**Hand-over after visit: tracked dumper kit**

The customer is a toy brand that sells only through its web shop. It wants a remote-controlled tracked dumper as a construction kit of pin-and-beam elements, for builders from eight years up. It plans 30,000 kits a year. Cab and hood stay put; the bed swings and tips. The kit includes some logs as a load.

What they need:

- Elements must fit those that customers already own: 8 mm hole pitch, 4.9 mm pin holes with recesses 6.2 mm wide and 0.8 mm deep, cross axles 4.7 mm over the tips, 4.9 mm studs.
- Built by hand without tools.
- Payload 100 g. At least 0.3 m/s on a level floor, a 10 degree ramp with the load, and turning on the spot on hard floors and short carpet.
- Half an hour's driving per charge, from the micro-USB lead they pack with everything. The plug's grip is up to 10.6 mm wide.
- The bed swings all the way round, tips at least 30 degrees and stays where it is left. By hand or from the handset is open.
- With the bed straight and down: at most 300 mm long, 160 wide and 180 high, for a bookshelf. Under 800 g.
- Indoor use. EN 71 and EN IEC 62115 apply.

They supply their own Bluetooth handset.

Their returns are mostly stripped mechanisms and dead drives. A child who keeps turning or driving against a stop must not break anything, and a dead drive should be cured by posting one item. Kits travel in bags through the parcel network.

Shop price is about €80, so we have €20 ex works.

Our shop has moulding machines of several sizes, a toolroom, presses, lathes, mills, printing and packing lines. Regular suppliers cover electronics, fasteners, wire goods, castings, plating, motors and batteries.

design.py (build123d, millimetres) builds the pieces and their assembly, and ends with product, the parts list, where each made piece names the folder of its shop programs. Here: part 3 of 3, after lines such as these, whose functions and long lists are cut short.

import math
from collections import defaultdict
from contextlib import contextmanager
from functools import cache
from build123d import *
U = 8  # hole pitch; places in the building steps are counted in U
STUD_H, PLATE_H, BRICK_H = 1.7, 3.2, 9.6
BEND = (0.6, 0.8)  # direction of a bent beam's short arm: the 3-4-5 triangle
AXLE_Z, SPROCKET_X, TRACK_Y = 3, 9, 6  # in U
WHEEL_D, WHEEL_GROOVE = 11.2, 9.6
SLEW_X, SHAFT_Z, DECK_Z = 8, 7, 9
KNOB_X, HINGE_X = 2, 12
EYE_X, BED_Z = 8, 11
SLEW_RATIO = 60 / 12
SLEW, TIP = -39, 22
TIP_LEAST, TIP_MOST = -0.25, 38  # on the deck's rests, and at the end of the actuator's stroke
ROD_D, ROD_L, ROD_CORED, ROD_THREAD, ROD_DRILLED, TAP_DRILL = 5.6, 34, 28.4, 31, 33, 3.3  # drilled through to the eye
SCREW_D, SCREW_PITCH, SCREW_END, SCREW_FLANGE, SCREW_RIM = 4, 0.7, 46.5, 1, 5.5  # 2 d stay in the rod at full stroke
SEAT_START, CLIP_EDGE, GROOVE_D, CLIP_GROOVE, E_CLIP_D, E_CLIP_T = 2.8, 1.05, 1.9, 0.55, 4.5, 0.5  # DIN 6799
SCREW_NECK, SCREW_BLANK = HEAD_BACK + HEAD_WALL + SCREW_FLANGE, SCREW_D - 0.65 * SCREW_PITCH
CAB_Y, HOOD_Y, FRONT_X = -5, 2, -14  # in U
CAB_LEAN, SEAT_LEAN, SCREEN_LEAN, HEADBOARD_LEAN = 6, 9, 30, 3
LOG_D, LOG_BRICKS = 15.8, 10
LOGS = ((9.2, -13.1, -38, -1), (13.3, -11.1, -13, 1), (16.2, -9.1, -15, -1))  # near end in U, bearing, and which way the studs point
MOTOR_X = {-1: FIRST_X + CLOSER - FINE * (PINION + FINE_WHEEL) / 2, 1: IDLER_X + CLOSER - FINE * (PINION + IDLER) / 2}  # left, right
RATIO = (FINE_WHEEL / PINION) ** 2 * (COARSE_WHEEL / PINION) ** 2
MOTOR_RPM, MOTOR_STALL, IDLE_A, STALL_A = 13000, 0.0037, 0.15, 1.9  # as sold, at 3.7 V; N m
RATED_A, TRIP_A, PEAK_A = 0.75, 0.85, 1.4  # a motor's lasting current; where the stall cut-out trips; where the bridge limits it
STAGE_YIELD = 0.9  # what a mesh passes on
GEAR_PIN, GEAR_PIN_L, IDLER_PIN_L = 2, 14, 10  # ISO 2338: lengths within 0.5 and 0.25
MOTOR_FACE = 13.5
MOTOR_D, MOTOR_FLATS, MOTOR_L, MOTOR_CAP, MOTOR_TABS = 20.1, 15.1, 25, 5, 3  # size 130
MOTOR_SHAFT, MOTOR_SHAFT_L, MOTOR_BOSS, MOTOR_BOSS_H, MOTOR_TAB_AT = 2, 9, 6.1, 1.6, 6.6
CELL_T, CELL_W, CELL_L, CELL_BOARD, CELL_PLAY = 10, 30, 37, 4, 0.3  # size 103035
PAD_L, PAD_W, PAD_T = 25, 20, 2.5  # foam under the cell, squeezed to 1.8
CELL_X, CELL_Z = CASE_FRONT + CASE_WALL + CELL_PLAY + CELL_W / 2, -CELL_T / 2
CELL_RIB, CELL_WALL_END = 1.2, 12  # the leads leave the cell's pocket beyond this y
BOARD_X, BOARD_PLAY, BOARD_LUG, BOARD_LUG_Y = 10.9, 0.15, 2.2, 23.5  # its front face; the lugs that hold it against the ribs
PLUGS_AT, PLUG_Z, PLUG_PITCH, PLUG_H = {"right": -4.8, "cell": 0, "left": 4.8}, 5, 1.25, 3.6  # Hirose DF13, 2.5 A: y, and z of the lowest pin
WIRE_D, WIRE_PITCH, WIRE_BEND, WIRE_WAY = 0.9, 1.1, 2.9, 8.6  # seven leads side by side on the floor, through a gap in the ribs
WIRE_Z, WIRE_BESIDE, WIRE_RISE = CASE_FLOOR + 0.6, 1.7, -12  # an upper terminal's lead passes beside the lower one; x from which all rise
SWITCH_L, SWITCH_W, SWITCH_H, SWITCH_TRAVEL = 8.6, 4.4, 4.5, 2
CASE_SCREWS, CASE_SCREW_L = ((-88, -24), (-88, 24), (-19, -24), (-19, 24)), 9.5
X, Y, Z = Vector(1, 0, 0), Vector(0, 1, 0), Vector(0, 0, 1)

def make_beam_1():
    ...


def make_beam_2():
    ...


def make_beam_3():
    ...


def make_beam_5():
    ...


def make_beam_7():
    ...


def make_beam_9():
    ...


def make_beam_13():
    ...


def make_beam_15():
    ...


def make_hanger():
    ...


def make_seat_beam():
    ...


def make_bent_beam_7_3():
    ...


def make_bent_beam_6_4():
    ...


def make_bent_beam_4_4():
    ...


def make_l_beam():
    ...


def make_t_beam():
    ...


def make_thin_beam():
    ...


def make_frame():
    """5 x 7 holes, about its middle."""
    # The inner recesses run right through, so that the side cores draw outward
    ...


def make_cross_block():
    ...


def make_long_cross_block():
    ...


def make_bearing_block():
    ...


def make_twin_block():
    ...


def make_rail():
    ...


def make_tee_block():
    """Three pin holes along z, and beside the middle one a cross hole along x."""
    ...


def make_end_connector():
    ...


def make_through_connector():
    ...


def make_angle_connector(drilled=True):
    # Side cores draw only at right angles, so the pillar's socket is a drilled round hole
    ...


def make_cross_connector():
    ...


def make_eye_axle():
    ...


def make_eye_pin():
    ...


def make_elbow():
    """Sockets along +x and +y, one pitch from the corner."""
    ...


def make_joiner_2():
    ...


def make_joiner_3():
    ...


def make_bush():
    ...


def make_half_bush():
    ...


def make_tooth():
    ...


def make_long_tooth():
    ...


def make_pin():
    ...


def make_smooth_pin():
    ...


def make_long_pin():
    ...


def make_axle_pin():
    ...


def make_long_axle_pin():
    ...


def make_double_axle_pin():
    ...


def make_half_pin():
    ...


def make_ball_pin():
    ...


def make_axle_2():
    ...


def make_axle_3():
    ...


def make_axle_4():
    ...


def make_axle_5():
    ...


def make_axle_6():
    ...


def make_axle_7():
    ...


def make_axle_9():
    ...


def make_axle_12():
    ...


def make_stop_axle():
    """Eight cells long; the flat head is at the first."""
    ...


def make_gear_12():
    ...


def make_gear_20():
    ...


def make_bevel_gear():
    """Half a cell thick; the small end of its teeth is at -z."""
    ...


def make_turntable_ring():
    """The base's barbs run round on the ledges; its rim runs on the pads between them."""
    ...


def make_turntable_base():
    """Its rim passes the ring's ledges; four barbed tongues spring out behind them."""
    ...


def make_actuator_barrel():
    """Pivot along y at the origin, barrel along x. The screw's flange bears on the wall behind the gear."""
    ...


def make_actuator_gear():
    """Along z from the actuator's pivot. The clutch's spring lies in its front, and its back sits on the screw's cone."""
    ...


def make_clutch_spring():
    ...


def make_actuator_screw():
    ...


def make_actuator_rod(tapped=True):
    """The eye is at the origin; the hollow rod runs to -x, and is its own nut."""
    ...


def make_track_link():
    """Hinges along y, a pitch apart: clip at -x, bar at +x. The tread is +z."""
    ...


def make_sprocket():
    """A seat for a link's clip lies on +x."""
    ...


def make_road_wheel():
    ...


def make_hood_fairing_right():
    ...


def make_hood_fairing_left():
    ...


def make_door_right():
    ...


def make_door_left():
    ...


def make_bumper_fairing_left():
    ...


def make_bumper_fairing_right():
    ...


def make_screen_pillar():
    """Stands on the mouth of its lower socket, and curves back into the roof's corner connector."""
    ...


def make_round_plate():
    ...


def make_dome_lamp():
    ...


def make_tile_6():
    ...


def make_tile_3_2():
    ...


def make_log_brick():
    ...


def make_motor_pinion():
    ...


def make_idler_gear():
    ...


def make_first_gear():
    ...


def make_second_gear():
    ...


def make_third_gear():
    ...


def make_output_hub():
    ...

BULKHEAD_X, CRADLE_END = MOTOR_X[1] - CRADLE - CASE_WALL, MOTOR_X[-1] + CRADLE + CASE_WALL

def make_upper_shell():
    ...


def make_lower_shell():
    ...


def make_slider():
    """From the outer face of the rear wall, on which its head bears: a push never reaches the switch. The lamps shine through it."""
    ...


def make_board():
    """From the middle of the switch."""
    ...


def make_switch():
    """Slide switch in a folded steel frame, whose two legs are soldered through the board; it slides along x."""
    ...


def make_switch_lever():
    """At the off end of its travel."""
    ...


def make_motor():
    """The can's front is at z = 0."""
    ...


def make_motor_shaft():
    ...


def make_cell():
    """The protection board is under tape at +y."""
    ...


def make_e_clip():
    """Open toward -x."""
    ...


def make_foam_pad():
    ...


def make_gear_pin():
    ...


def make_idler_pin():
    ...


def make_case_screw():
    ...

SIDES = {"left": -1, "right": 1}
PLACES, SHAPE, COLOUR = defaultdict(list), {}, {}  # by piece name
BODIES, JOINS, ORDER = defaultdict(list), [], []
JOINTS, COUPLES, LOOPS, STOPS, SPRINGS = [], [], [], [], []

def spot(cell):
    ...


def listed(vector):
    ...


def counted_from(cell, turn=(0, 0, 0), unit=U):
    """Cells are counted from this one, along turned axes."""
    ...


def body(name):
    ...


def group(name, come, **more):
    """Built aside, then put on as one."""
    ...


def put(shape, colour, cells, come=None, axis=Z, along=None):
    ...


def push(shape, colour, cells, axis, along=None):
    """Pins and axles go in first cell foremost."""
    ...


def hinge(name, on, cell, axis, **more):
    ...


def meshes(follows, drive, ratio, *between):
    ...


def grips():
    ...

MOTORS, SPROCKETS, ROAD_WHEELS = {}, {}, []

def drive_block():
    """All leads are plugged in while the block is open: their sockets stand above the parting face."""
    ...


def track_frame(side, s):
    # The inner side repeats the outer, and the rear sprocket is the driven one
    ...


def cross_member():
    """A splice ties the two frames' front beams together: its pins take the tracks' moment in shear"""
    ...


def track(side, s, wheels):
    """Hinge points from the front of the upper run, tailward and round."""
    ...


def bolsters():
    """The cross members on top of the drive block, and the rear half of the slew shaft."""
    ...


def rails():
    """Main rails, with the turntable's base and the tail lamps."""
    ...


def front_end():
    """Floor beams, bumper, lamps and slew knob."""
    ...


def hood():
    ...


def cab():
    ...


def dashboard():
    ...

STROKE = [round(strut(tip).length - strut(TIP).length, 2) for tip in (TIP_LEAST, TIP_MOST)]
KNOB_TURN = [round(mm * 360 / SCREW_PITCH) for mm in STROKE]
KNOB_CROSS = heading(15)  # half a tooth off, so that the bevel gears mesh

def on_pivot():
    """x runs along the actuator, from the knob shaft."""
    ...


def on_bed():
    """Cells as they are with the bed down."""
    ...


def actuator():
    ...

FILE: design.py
def deck_beam(side, s):
    out, z = s * Y, DECK_Z
    with group(f"{side} deck beam", out):
        put("Beam 13", "dark grey", (0, 3 * s, z), None, Y)
        push("Half pin", "grey", [(x, 3 * s, z) for x in (5, 10)], out)
        put("Tile 6", "black", (5, 4 * s, z), out, out)
        push("Pin", "black", [(x, 3 * s, z) for x in (0, 1, SLEW_X - 1, SLEW_X, SLEW_X + 1)], -out)
        rests = [put("Cross block", colour, (x, 2 * s, z + 1), -out, X, -Z) for x, colour in enumerate(("grey", "black"))]
        put("Axle 2", "black", (0, 2 * s, z + 1), -X, X)
    return rests[0]


def bed_beam(side, s):
    out, z = s * Y, BED_Z
    with group(f"{side} bed beam", Y):
        put("Beam 15", "black", (0, s, z), None, Y)
        push("Pin", "black", [(x, s, z) for x in (0, 2, HINGE_X - 1, HINGE_X + 1)], out)
        put("T beam", "yellow", (HINGE_X, 2 * s, DECK_Z), out, Y, Z)
        post = put("Bent beam 6 4", "black", (3, 2 * s, z), out, Y, -X)
        push("Smooth pin", "tan", (-2, 2 * s, z), out)
        put("Beam 1", "black", (-2, 3 * s, z), out, Y)
        push("Axle pin", "red", (1, 2 * s, z), out)
        put("Tee block", "black", (1, 3 * s, z + 1), out, X, -Y)
    return post

def deck():
    """Deck, actuator and the bed's underframe, layer by layer from the left."""
    z = BED_Z
    ring = put("Turntable ring", "black", (SLEW_X, 0, DECK_Z - 1))
    rest = deck_beam("left", -1)
    hinge("tip", "slew", (HINGE_X, 0, DECK_Z), Y, range=[TIP_LEAST - TIP, TIP_MOST - TIP])
    with on_bed():
        push("Axle 7", "black", (HINGE_X, -3, DECK_Z), Y)
        post = bed_beam("left", -1)
        push("Joiner 3", "black", (HINGE_X, -1, DECK_Z), Y)
        push("Long axle pin", "tan", (EYE_X, -1, z), Y)
    with group("actuator", Y), on_pivot():
        barrel, rod = actuator()
    with on_bed():
        push("Axle 7", "black", (4, -2, z), Y)
        push("Axle 5", "black", (14, -2, z), Y)
        put("Cross block", "grey", [(x, 0, z) for x in (4, 14)], Y, Y, Z)
        bed_beam("right", 1)
        for s in (-1, 1):
            put("Cross block", "grey", [(x, 2 * s, z) for x in (4, 14)], s * Y, Y, Z)
        push("Beam 1", "grey", (4, 3, z), Y)
        push("Half bush", "yellow", (4, 3.75, z), Y)
    deck_beam("right", 1)
    with body("tip knobs"), on_pivot():
        for s in (-1, 1):
            put("Through connector", "dark grey", (0, 5 * s, 0), s * Y, KNOB_CROSS, Y)
            push("Axle 2", "red", (0, 6 * s, 0), s * Y, KNOB_CROSS)
            push("Gear 12", "black", (0, 7 * s, 0), s * Y, KNOB_CROSS)
    STOPS.append({"joint": "tip", "at": TIP_LEAST - TIP, "between": [post, rest]})
    STOPS.append({"joint": "actuator rod", "at": STROKE[1], "between": [rod, barrel]})
    return ring


def rack(side, s):
    """Half of the bed: four ribs on a floor rod and a top rail."""
    z, slant = BED_Z + 1, Vector(0, s * BEND[0], BEND[1])
    rail = lambda x: Vector(x, 7 * s, z) + slant * 2
    rib_at = lambda x, come: put("Bent beam 7 3", "yellow", (x, s, z), come, s * X, s * Y)
    put("Pin", "black", [(x, 2 * s, z) for x in (4, 14)], [X * 1.2, Z * 40], X)
    with group(f"{side} rack", [X * 1.1, Z * 40]):
        ribs = [rib_at(5, None)]
        push("Axle 9", "black", (0, s, z), X)
        push("Axle 12", "black", rail(2), X, slant)
        put("Beam 1", "grey", (4, s, z), -X, X)
        push("Joiner 2", "yellow", (6, s, z), X)
        push("Joiner 2", "black", (8, s, z), X)
        push("Axle 7", "dark grey", (9, s, z), X)
        for x, end in ((4, -X), (2, -X), (6, X), (8, X)):
            push("Joiner 2", "yellow", rail(x), end, slant)
        ribs.append(rib_at(10, X))
        for x in (11, 13):
            push("Joiner 2", "yellow", rail(x), X, slant)
        push("Beam 1", "grey", (14, s, z), X)
        rib_at(15, X)
        push("Axle 2", "red", rail(14), X, slant)
    push("Pin", "black", [(1, s * y, z) for y in (3, 4)], -X)
    rib_at(0, [-X * 1.05, Z * 40])
    push("Axle 2", "red", rail(1), -X, slant)
    return ribs


def headboard():
    """From the top of the bed's front posts."""
    post, brace = Vector(-BEND[0], 0, BEND[1]), Vector(BEND[1], 0, -BEND[0])
    top = Vector(-2, 0, BED_Z) + post * 3
    for s in (-1, 1):
        put("Axle pin", "blue", top + Y * 3 * s, s * Y, -s * Y, post)
    with counted_from(top, (0, -HEADBOARD_LEAN, 0)):
        with group("headboard", Z):
            put("Beam 13", "yellow", (1, -6, 2), None, Z, Y)
            push("Axle 3", "red", [(1, y, 1) for y in (-2, 2)], Z)
            for z, end in ((1, -Z), (3, Z)):
                put("Cross block", "yellow", [(1, y, z) for y in (-2, 2)], end, Z, -X)
            for s in (-1, 1):
                push("Pin", "black", [(1, s * y, 2) for y in (4, 6)], -Z)
                put("Bent beam 4 4", "yellow", (1, 3 * s, 1), -Z, -s * Z, s * Y)
                push("Pin", "black", (0, 2 * s, 1), s * Y)
            push("Axle pin", "blue", [(1, y, 2) for y in (-3, 3)], Z)
            with group("grab rail", Z):
                put("Axle 5", "yellow", (1, -2, 4), None, Y)
                for s in (-1, 1):
                    put("Elbow", "yellow", (1, 3 * s, 4), s * Y, s * X, -s * Y)
            put("Joiner 3", "grey", (0, -1, 3), -X, Y)
            push("Axle 7", "grey", (0, -3, 3), Y)
        for side, s in SIDES.items():
            with group(f"{side} headboard post", s * Y):
                put("Bent beam 4 4", "grey", (0, 3 * s, 3), None, -Y, -Z)
                push("Axle 2", "grey", brace * 3 + Y * 3 * s, s * Y, brace)
                push("Tooth", "yellow", brace * 3 + Y * 4 * s, s * Y, -brace)


def logs():
    copies = []
    for n, (x, y, bearing, studs) in enumerate(LOGS, 1):
        with counted_from((x, y, LOG_D / 2 / U), (0, 0, bearing), 1), group(f"log {n}", X):
            core = put("Axle 12", "black", (U / 2, 0, 0), None, X)
            bricks = [push("Log brick", "brown", ((i + 0.5) * BRICK_H, 0, 0), studs * X) for i in range(LOG_BRICKS)[::studs]]
        JOINS.extend([core, brick, "press"] for brick in bricks)
        JOINS.extend([a, b, "press"] for a, b in zip(bricks, bricks[1:]))  # studs in the next brick
        copies += [core] + bricks
    return copies


drive_block()
for side, s in SIDES.items():
    track(side, s, track_frame(side, s))
cross_member()
SLEW_PINION = bolsters()
SLEW_BASE = rails()
front_end()
hood()
with counted_from((0, CAB_Y, 0)):
    cab()
    dashboard()
with hinge("slew", "chassis", (SLEW_X, 0, DECK_Z - 1), Z), counted_from((SLEW_X, 0, 0), (0, 0, SLEW)), counted_from((-SLEW_X, 0, 0)):
    with group("deck and bed", Z):
        SLEW_RING = deck()
        with on_bed():
            LOAD_RIBS = [copy for side, s in SIDES.items() for copy in rack(side, s)]
            LOAD_AT = spot((7.5, 0, BED_Z + 2))
            headboard()
JOINS.append([SLEW_RING, SLEW_BASE, "snap"])
meshes("slew", "slew knob", 1 / SLEW_RATIO, SLEW_RING, SLEW_PINION)
LOG_COPIES = logs()

# ======== Materials and colours

PAINTS = {
    "black": "#1b1b1d", "grey": "#b3b7bd", "dark grey": "#64686e", "white": "#f2f2f2", "yellow": "#f7c02a", "red": "#c9141e",
    "orange": "#f07814", "blue": "#1b80d0", "green": "#9db8a6", "tan": "#dcc39a", "brown": "#6a3226",
}
MATERIALS = {
    "acetal (POM)": ("pin", "axle", "track link", "turntable base", "actuator rod", "gear 12", "gear 20", "actuator gear", "motor pinion", "second gear", "output hub"),
    "PA6": ("bevel gear", "idler gear", "first gear", "third gear"),
    "PC": ("round plate", "dome lamp", "slider"),
    "PP": ("screen pillar",),
    "cold-heading steel C10C": ("actuator screw",),
    "spring steel": ("clutch spring",),
    "FR4": ("board",),
}
MOTOR = f"small brushed DC motor 130, 3.7 V, {MOTOR_RPM} rpm, with knurled shaft and 100 nF in its end cap"
SPEED = round(0.8 * MOTOR_RPM * 6 / RATIO, -1)  # degrees a second on a level floor
SWITCH = "slide switch SPDT, 8.6 x 4.4, 2 mm travel, lever 4"
BOUGHT = {
    "Motor": {"bought": MOTOR, "material": "steel", "finish": "zinc steel", "grams": 16.6},
    "Motor shaft": {"bought": MOTOR, "material": "steel", "finish": "steel", "grams": 0.3},
    "Cell": {"bought": "high-rate lithium pouch cell 103035, 3.7 V, 0.8 Ah, 4 A, with protection board, thermistor and plug", "finish": "aluminium", "grams": 19},
    "Foam pad": {"bought": f"self-adhesive foam pad {PAD_L} x {PAD_W} x {PAD_T}", "material": "foam", "finish": "black plastic", "grams": 0.1},
    "Switch": {"bought": SWITCH, "material": "zinc steel", "finish": "zinc steel", "grams": 0.37},
    "Switch lever": {"bought": SWITCH, "material": "pom", "finish": "black plastic", "grams": 0.04},
    "Gear pin": {"bought": f"ISO2338 {GEAR_PIN}x{GEAR_PIN_L}"},
    "Idler pin": {"bought": f"ISO2338 {GEAR_PIN}x{IDLER_PIN_L}"},
    "E clip": {"bought": f"DIN6799 {GROOVE_D}"},
    "Case screw": {"bought": f"TAPPING 2.2x{CASE_SCREW_L}"},
}
THREADS = {
    "Actuator screw": [{"male": True, "d": SCREW_D, "pitch": SCREW_PITCH, "from": [0, 0, SCREW_NECK + SCREW_PITCH], "to": [0, 0, SCREW_END]}],
    "Actuator rod": [{"male": False, "d": SCREW_D, "pitch": SCREW_PITCH, "from": [-ROD_L, 0, 0], "to": [ROD_THREAD - ROD_L, 0, 0]}],
}


def lead(colour, *points):
    """A wire through (place, direction) pairs, in the drive block's millimetres."""
    block_at = Vector(SPROCKET_X, 0, AXLE_Z) * U
    return {"d": WIRE_D, "finish": PAINTS[colour] + " plastic", "through": [["chassis", listed(block_at + at), listed(Vector(to).normalized())] for at, to in points]}


def to_plug(x, lane, plug, pin):
    """From x along its lane on the floor, and up into its plug."""
    y, z = PLUGS_AT[plug], PLUG_Z + pin * PLUG_PITCH
    return [((x, lane, WIRE_Z), X), ((WIRE_RISE - pin * WIRE_PITCH, lane, WIRE_Z), X), ((BOARD_X - 2 * PLUG_H, y, z), X), ((BOARD_X - PLUG_H, y, z), X)]


def motor_lead(side, s, colour, upper):
    """From the upper (1) or the lower (0) terminal on the end cap, down the gap in the rib and inward under the motor."""
    x, tab = MOTOR_X[s] + upper * WIRE_BESIDE, -s * (MOTOR_L + MOTOR_TABS - MOTOR_FACE - 0.8)
    lane = -s * (2 + upper) * WIRE_PITCH
    start = ((x - 0.8, tab, MOTOR_TAB_AT), (1, 0, -4)) if upper else ((x, tab, -MOTOR_TAB_AT), -Z)
    under_motor = [((x, y, WIRE_Z), s * Y) for y in (tab + s * WIRE_BEND, lane - s * WIRE_BEND)]
    return lead(colour, start, ((x, tab, WIRE_Z + WIRE_BEND), -Z), *under_motor, *to_plug(x + WIRE_BEND, lane, side, upper))


def cell_lead(colour, pin):
    """From the cell's protection board, along the bulkhead and through its gap."""
    lane, z = (pin - 1) * WIRE_PITCH, WIRE_Z + (2 + pin) * WIRE_PITCH
    start = Vector(CELL_X + CELL_W / 2 - 0.8, (CELL_L - CELL_BOARD) / 2, CELL_Z + (pin - 1) * WIRE_PITCH)
    turn = Vector((CELL_X + CELL_W / 2 + CELL_PLAY + CELL_RIB + BULKHEAD_X) / 2, CELL_WALL_END, start.Z)
    return lead(colour, (start, X), (turn, -Y), ((turn.X, lane + WIRE_BEND, z), -Y), ((turn.X + WIRE_BEND, lane, z), X), *to_plug(MOTOR_X[1] - 3, lane, "cell", pin))


def travel(mm):
    """The tracks carry it so far ahead, and the road wheels run on their lower runs."""
    return {"roll": mm} | {wheel: round(-360 * mm / (math.pi * WHEEL_D)) for wheel in ROAD_WHEELS}


def torque(side, amps):
    """N m at a sprocket. The right train has one mesh more, at its idler gear."""
    return round(MOTOR_STALL * (amps - IDLE_A) / (STALL_A - IDLE_A) * RATIO * STAGE_YIELD ** (4 + (side == "right")), 3)


def material(shape):
    return next((name for name, kinds in MATERIALS.items() if any(kind in shape.lower() for kind in kinds)), "ABS")


def entry(name):
    shape, colour = SHAPE[name], COLOUR[name]
    finish = {"Board": "green plastic", "Actuator screw": "zinc steel", "Clutch spring": "steel"}.get(shape) or ("clear" if colour == "clear" else PAINTS[colour] + " plastic")
    return {"folder": shape.lower().replace(" ", "_"), "material": material(shape), "finish": finish} | ({"threads": THREADS[shape]} if shape in THREADS else {})


if __name__ == "__main__":
    beam_1 = make_beam_1()
    beam_2 = make_beam_2()
    beam_3 = make_beam_3()
    beam_5 = make_beam_5()
    beam_7 = make_beam_7()
    beam_9 = make_beam_9()
    beam_13 = make_beam_13()
    beam_15 = make_beam_15()
    hanger = make_hanger()
    seat_beam = make_seat_beam()
    bent_beam_7_3 = make_bent_beam_7_3()
    bent_beam_6_4 = make_bent_beam_6_4()
    bent_beam_4_4 = make_bent_beam_4_4()
    l_beam = make_l_beam()
    t_beam = make_t_beam()
    thin_beam = make_thin_beam()
    frame = make_frame()
    cross_block = make_cross_block()
    long_cross_block = make_long_cross_block()
    bearing_block = make_bearing_block()
    twin_block = make_twin_block()
    rail = make_rail()
    tee_block = make_tee_block()
    end_connector = make_end_connector()
    through_connector = make_through_connector()
    angle_connector = make_angle_connector()
    cross_connector = make_cross_connector()
    eye_axle = make_eye_axle()
    eye_pin = make_eye_pin()
    elbow = make_elbow()
    joiner_2 = make_joiner_2()
    joiner_3 = make_joiner_3()
    bush = make_bush()
    half_bush = make_half_bush()
    tooth = make_tooth()
    long_tooth = make_long_tooth()
    pin = make_pin()
    smooth_pin = make_smooth_pin()
    long_pin = make_long_pin()
    axle_pin = make_axle_pin()
    long_axle_pin = make_long_axle_pin()
    double_axle_pin = make_double_axle_pin()
    half_pin = make_half_pin()
    ball_pin = make_ball_pin()
    axle_2 = make_axle_2()
    axle_3 = make_axle_3()
    axle_4 = make_axle_4()
    axle_5 = make_axle_5()
    axle_6 = make_axle_6()
    axle_7 = make_axle_7()
    axle_9 = make_axle_9()
    axle_12 = make_axle_12()
    stop_axle = make_stop_axle()
    gear_12 = make_gear_12()
    gear_20 = make_gear_20()
    bevel_gear = make_bevel_gear()
    turntable_ring = make_turntable_ring()
    turntable_base = make_turntable_base()
    actuator_barrel = make_actuator_barrel()
    actuator_gear = make_actuator_gear()
    clutch_spring = make_clutch_spring()
    actuator_screw = make_actuator_screw()
    actuator_rod = make_actuator_rod()
    track_link = make_track_link()
    sprocket = make_sprocket()
    road_wheel = make_road_wheel()
    hood_fairing_right = make_hood_fairing_right()
    hood_fairing_left = make_hood_fairing_left()
    door_right = make_door_right()
    door_left = make_door_left()
    bumper_fairing_left = make_bumper_fairing_left()
    bumper_fairing_right = make_bumper_fairing_right()
    screen_pillar = make_screen_pillar()
    round_plate = make_round_plate()
    dome_lamp = make_dome_lamp()
    tile_6 = make_tile_6()
    tile_3_2 = make_tile_3_2()
    log_brick = make_log_brick()
    motor_pinion = make_motor_pinion()
    idler_gear = make_idler_gear()
    first_gear = make_first_gear()
    second_gear = make_second_gear()
    third_gear = make_third_gear()
    output_hub = make_output_hub()
    upper_shell = make_upper_shell()
    lower_shell = make_lower_shell()
    slider = make_slider()
    board = make_board()
    switch = make_switch()
    switch_lever = make_switch_lever()
    motor = make_motor()
    motor_shaft = make_motor_shaft()
    cell = make_cell()
    e_clip = make_e_clip()
    foam_pad = make_foam_pad()
    gear_pin = make_gear_pin()
    idler_pin = make_idler_pin()
    case_screw = make_case_screw()

    assembly = Compound(children=[
        *[place * beam_1 for place in PLACES["Beam 1 black"]],  # Beam 1 black
        *[place * beam_1 for place in PLACES["Beam 1 green"]],  # Beam 1 green
        *[place * beam_1 for place in PLACES["Beam 1 grey"]],  # Beam 1 grey
        *[place * beam_1 for place in PLACES["Beam 1 yellow"]],  # Beam 1 yellow
        *[place * beam_2 for place in PLACES["Beam 2 black"]],  # Beam 2 black
        *[place * beam_3 for place in PLACES["Beam 3 black"]],  # Beam 3 black
        *[place * beam_3 for place in PLACES["Beam 3 yellow"]],  # Beam 3 yellow
        *[place * beam_5 for place in PLACES["Beam 5 black"]],  # Beam 5 black
        *[place * beam_5 for place in PLACES["Beam 5 grey"]],  # Beam 5 grey
        *[place * beam_7 for place in PLACES["Beam 7 black"]],  # Beam 7 black
        *[place * beam_7 for place in PLACES["Beam 7 dark grey"]],  # Beam 7 dark grey
        *[place * beam_7 for place in PLACES["Beam 7 yellow"]],  # Beam 7 yellow
        *[place * beam_9 for place in PLACES["Beam 9 black"]],  # Beam 9 black
        *[place * beam_9 for place in PLACES["Beam 9 yellow"]],  # Beam 9 yellow
        *[place * beam_13 for place in PLACES["Beam 13 black"]],  # Beam 13 black
        *[place * beam_13 for place in PLACES["Beam 13 dark grey"]],  # Beam 13 dark grey
        *[place * beam_13 for place in PLACES["Beam 13 yellow"]],  # Beam 13 yellow
        *[place * beam_15 for place in PLACES["Beam 15 black"]],  # Beam 15 black
        *[place * beam_15 for place in PLACES["Beam 15 dark grey"]],  # Beam 15 dark grey
        *[place * hanger for place in PLACES["Hanger black"]],  # Hanger black
        *[place * seat_beam for place in PLACES["Seat beam dark grey"]],  # Seat beam dark grey
        *[place * bent_beam_7_3 for place in PLACES["Bent beam 7 3 yellow"]],  # Bent beam 7 3 yellow
        *[place * bent_beam_6_4 for place in PLACES["Bent beam 6 4 black"]],  # Bent beam 6 4 black
        *[place * bent_beam_4_4 for place in PLACES["Bent beam 4 4 grey"]],  # Bent beam 4 4 grey
        *[place * bent_beam_4_4 for place in PLACES["Bent beam 4 4 yellow"]],  # Bent beam 4 4 yellow
        *[place * l_beam for place in PLACES["L beam black"]],  # L beam black
        *[place * l_beam for place in PLACES["L beam yellow"]],  # L beam yellow
        *[place * t_beam for place in PLACES["T beam yellow"]],  # T beam yellow
        *[place * thin_beam for place in PLACES["Thin beam grey"]],  # Thin beam grey
        *[place * frame for place in PLACES["Frame grey"]],  # Frame grey
        *[place * cross_block for place in PLACES["Cross block black"]],  # Cross block black
        *[place * cross_block for place in PLACES["Cross block grey"]],  # Cross block grey
        *[place * cross_block for place in PLACES["Cross block yellow"]],  # Cross block yellow
        *[place * long_cross_block for place in PLACES["Long cross block black"]],  # Long cross block black
        *[place * long_cross_block for place in PLACES["Long cross block grey"]],  # Long cross block grey
        *[place * bearing_block for place in PLACES["Bearing block grey"]],  # Bearing block grey
        *[place * twin_block for place in PLACES["Twin block grey"]],  # Twin block grey
        *[place * rail for place in PLACES["Rail grey"]],  # Rail grey
        *[place * tee_block for place in PLACES["Tee block black"]],  # Tee block black
        *[place * end_connector for place in PLACES["End connector black"]],  # End connector black
        *[place * end_connector for place in PLACES["End connector grey"]],  # End connector grey
        *[place * through_connector for place in PLACES["Through connector dark grey"]],  # Through connector dark grey
        *[place * angle_connector for place in PLACES["Angle connector black"]],  # Angle connector black
        *[place * cross_connector for place in PLACES["Cross connector black"]],  # Cross connector black
        *[place * eye_axle for place in PLACES["Eye axle grey"]],  # Eye axle grey
        *[place * eye_pin for place in PLACES["Eye pin black"]],  # Eye pin black
        *[place * eye_pin for place in PLACES["Eye pin grey"]],  # Eye pin grey
        *[place * elbow for place in PLACES["Elbow black"]],  # Elbow black
        *[place * elbow for place in PLACES["Elbow yellow"]],  # Elbow yellow
        *[place * joiner_2 for place in PLACES["Joiner 2 black"]],  # Joiner 2 black
        *[place * joiner_2 for place in PLACES["Joiner 2 grey"]],  # Joiner 2 grey
        *[place * joiner_2 for place in PLACES["Joiner 2 yellow"]],  # Joiner 2 yellow
        *[place * joiner_3 for place in PLACES["Joiner 3 black"]],  # Joiner 3 black
        *[place * joiner_3 for place in PLACES["Joiner 3 grey"]],  # Joiner 3 grey
        *[place * joiner_3 for place in PLACES["Joiner 3 white"]],  # Joiner 3 white
        *[place * bush for place in PLACES["Bush black"]],  # Bush black
        *[place * bush for place in PLACES["Bush grey"]],  # Bush grey
        *[place * bush for place in PLACES["Bush red"]],  # Bush red
        *[place * half_bush for place in PLACES["Half bush black"]],  # Half bush black
        *[place * half_bush for place in PLACES["Half bush grey"]],  # Half bush grey
        *[place * half_bush for place in PLACES["Half bush yellow"]],  # Half bush yellow
        *[place * tooth for place in PLACES["Tooth yellow"]],  # Tooth yellow
        *[place * long_tooth for place in PLACES["Long tooth dark grey"]],  # Long tooth dark grey
        *[place * long_tooth for place in PLACES["Long tooth yellow"]],  # Long tooth yellow
        *[place * pin for place in PLACES["Pin black"]],  # Pin black
        *[place * pin for place in PLACES["Pin blue"]],  # Pin blue
        *[place * smooth_pin for place in PLACES["Smooth pin dark grey"]],  # Smooth pin dark grey
        *[place * smooth_pin for place in PLACES["Smooth pin tan"]],  # Smooth pin tan
        *[place * long_pin for place in PLACES["Long pin black"]],  # Long pin black
        *[place * long_pin for place in PLACES["Long pin blue"]],  # Long pin blue
        *[place * axle_pin for place in PLACES["Axle pin black"]],  # Axle pin black
        *[place * axle_pin for place in PLACES["Axle pin blue"]],  # Axle pin blue
        *[place * axle_pin for place in PLACES["Axle pin grey"]],  # Axle pin grey
        *[place * axle_pin for place in PLACES["Axle pin red"]],  # Axle pin red
        *[place * long_axle_pin for place in PLACES["Long axle pin black"]],  # Long axle pin black
        *[place * long_axle_pin for place in PLACES["Long axle pin blue"]],  # Long axle pin blue
        *[place * long_axle_pin for place in PLACES["Long axle pin tan"]],  # Long axle pin tan
        *[place * double_axle_pin for place in PLACES["Double axle pin black"]],  # Double axle pin black
        *[place * half_pin for place in PLACES["Half pin grey"]],  # Half pin grey
        *[place * ball_pin for place in PLACES["Ball pin black"]],  # Ball pin black
        *[place * axle_2 for place in PLACES["Axle 2 black"]],  # Axle 2 black
        *[place * axle_2 for place in PLACES["Axle 2 grey"]],  # Axle 2 grey
        *[place * axle_2 for place in PLACES["Axle 2 red"]],  # Axle 2 red
        *[place * axle_3 for place in PLACES["Axle 3 grey"]],  # Axle 3 grey
        *[place * axle_3 for place in PLACES["Axle 3 red"]],  # Axle 3 red
        *[place * axle_3 for place in PLACES["Axle 3 tan"]],  # Axle 3 tan
        *[place * axle_4 for place in PLACES["Axle 4 tan"]],  # Axle 4 tan
        *[place * axle_5 for place in PLACES["Axle 5 black"]],  # Axle 5 black
        *[place * axle_5 for place in PLACES["Axle 5 grey"]],  # Axle 5 grey
        *[place * axle_5 for place in PLACES["Axle 5 yellow"]],  # Axle 5 yellow
        *[place * axle_6 for place in PLACES["Axle 6 black"]],  # Axle 6 black
        *[place * axle_6 for place in PLACES["Axle 6 brown"]],  # Axle 6 brown
        *[place * axle_7 for place in PLACES["Axle 7 black"]],  # Axle 7 black
        *[place * axle_7 for place in PLACES["Axle 7 dark grey"]],  # Axle 7 dark grey
        *[place * axle_7 for place in PLACES["Axle 7 grey"]],  # Axle 7 grey
        *[place * axle_7 for place in PLACES["Axle 7 yellow"]],  # Axle 7 yellow
        *[place * axle_9 for place in PLACES["Axle 9 black"]],  # Axle 9 black
        *[place * axle_9 for place in PLACES["Axle 9 grey"]],  # Axle 9 grey
        *[place * axle_12 for place in PLACES["Axle 12 black"]],  # Axle 12 black
        *[place * stop_axle for place in PLACES["Stop axle grey"]],  # Stop axle grey
        *[place * gear_12 for place in PLACES["Gear 12 black"]],  # Gear 12 black
        *[place * gear_20 for place in PLACES["Gear 20 black"]],  # Gear 20 black
        *[place * bevel_gear for place in PLACES["Bevel gear tan"]],  # Bevel gear tan
        *[place * turntable_ring for place in PLACES["Turntable ring black"]],  # Turntable ring black
        *[place * turntable_base for place in PLACES["Turntable base grey"]],  # Turntable base grey
        *[place * actuator_barrel for place in PLACES["Actuator barrel grey"]],  # Actuator barrel grey
        *[place * actuator_gear for place in PLACES["Actuator gear black"]],  # Actuator gear black
        *[place * clutch_spring for place in PLACES["Clutch spring"]],  # Clutch spring
        *[place * actuator_screw for place in PLACES["Actuator screw"]],  # Actuator screw
        *[place * actuator_rod for place in PLACES["Actuator rod dark grey"]],  # Actuator rod dark grey
        *[place * track_link for place in PLACES["Track link black"]],  # Track link black
        *[place * sprocket for place in PLACES["Sprocket black"]],  # Sprocket black
        *[place * road_wheel for place in PLACES["Road wheel grey"]],  # Road wheel grey
        *[place * hood_fairing_right for place in PLACES["Hood fairing right dark grey"]],  # Hood fairing right dark grey
        *[place * hood_fairing_left for place in PLACES["Hood fairing left dark grey"]],  # Hood fairing left dark grey
        *[place * door_right for place in PLACES["Door right black"]],  # Door right black
        *[place * door_left for place in PLACES["Door left black"]],  # Door left black
        *[place * bumper_fairing_left for place in PLACES["Bumper fairing left yellow"]],  # Bumper fairing left yellow
        *[place * bumper_fairing_right for place in PLACES["Bumper fairing right yellow"]],  # Bumper fairing right yellow
        *[place * screen_pillar for place in PLACES["Screen pillar black"]],  # Screen pillar black
        *[place * round_plate for place in PLACES["Round plate clear"]],  # Round plate clear
        *[place * round_plate for place in PLACES["Round plate orange"]],  # Round plate orange
        *[place * round_plate for place in PLACES["Round plate red"]],  # Round plate red
        *[place * dome_lamp for place in PLACES["Dome lamp orange"]],  # Dome lamp orange
        *[place * tile_6 for place in PLACES["Tile 6 black"]],  # Tile 6 black
        *[place * tile_3_2 for place in PLACES["Tile 3 2 white"]],  # Tile 3 2 white
        *[place * log_brick for place in PLACES["Log brick brown"]],  # Log brick brown
        *[place * motor_pinion for place in PLACES["Motor pinion white"]],  # Motor pinion white
        *[place * idler_gear for place in PLACES["Idler gear white"]],  # Idler gear white
        *[place * first_gear for place in PLACES["First gear white"]],  # First gear white
        *[place * second_gear for place in PLACES["Second gear white"]],  # Second gear white
        *[place * third_gear for place in PLACES["Third gear white"]],  # Third gear white
        *[place * output_hub for place in PLACES["Output hub white"]],  # Output hub white
        *[place * upper_shell for place in PLACES["Upper shell black"]],  # Upper shell black
        *[place * lower_shell for place in PLACES["Lower shell black"]],  # Lower shell black
        *[place * slider for place in PLACES["Slider clear"]],  # Slider clear
        *[place * board for place in PLACES["Board"]],  # Board
        *[place * switch for place in PLACES["Switch"]],  # Switch
        *[place * switch_lever for place in PLACES["Switch lever"]],  # Switch lever
        *[place * motor for place in PLACES["Motor"]],  # Motor
        *[place * motor_shaft for place in PLACES["Motor shaft"]],  # Motor shaft
        *[place * cell for place in PLACES["Cell"]],  # Cell
        *[place * e_clip for place in PLACES["E clip"]],  # E clip
        *[place * foam_pad for place in PLACES["Foam pad"]],  # Foam pad
        *[place * gear_pin for place in PLACES["Gear pin"]],  # Gear pin
        *[place * idler_pin for place in PLACES["Idler pin"]],  # Idler pin
        *[place * case_screw for place in PLACES["Case screw"]],  # Case screw
    ])

    product = {
        "name": "Remote-controlled tracked dumper",
        "yearly": 30000,
        "pieces": {name: BOUGHT.get(name) or entry(name) for name in PLACES},
        "bodies": dict(BODIES),
        "joins": JOINS + grips(),
        "joints": JOINTS,
        "couples": COUPLES,
        "loops": LOOPS,
        "stops": STOPS,
        "springs": SPRINGS,
        "rolls": {"along": [-1, 0, 0], "wheels": [[f"{side} sprocket", wheel] for side, wheel in SPROCKETS.items()]},
        "order": ORDER,
        "beside": LOG_COPIES,
        # Slew and tip are turned by hand at their knobs.
        "drives": [{"joint": f"{side} sprocket", "by": list(MOTORS[side]), "rated": torque(side, RATED_A), "peak": torque(side, PEAK_A), "speed": SPEED} for side in SIDES],
        "tools": [{"on": LOAD_RIBS[0], "at": listed(LOAD_AT), "payload_kg": 0.1}],
        "carries": [{"on": LOAD_RIBS, "newtons": 1}],
        # Rails: VBAT, 3.7 V, 1.5 A running and 2.8 A at most, from the protected cell on plug J2 (red, black, and white for its thermistor).
        # VBUS, 5 V and 0.27 A, from the micro-USB socket J1 to the charger U2, which by itself ends the charge, times it and stops it outside 0 to 50 C.
        # VSW is VBAT behind the power switch Q1; it feeds the twin bridge U4 and the regulator U3. +3V0, 3 V and 20 mA, feeds the radio module U1 and the comparator U5.
        # Left motor: bridge A of U4, plug J3, two leads. Right motor: bridge B, plug J4, two leads. U4 limits each to PEAK_A. No brake or encoder.
        # Stall cut-out: when either motor's mean current, taken with a time constant of 3.2 s, passes TRIP_A, U5 switches U4 off for about 6 s.
        # From rest a motor can draw PEAK_A for 3 s, so that a blocked one takes 1.3 W on average.
        # Stop: the slide switch SW1 at the tail opens Q1, which cuts both drives whatever U1 does. A live charging lead opens Q1 too.
        "cables": [motor_lead(side, s, colour, upper) for side, s in SIDES.items() for upper, colour in enumerate(("black", "red"))]
        + [cell_lead(colour, pin) for pin, colour in enumerate(("white", "black", "red"))],
        "spec": {"grams": 700, "volts": 3.7, "watts": 5.5, "run_hours": 0.5},
        "show": [
            {"move": {"switch": SWITCH_TRAVEL}, "seconds": 0.3},
            {"move": {"tip knobs": KNOB_TURN[0], "slew knob": -SLEW * SLEW_RATIO}, "seconds": 1.2},
            {"move": travel(240), "seconds": 1.2},
            {"move": {"slew knob": (90 - SLEW) * SLEW_RATIO}, "seconds": 1},
            {"move": {"tip knobs": KNOB_TURN[1]}, "seconds": 1.6},
            {"move": travel(0), "seconds": 1.2},
        ],
    }
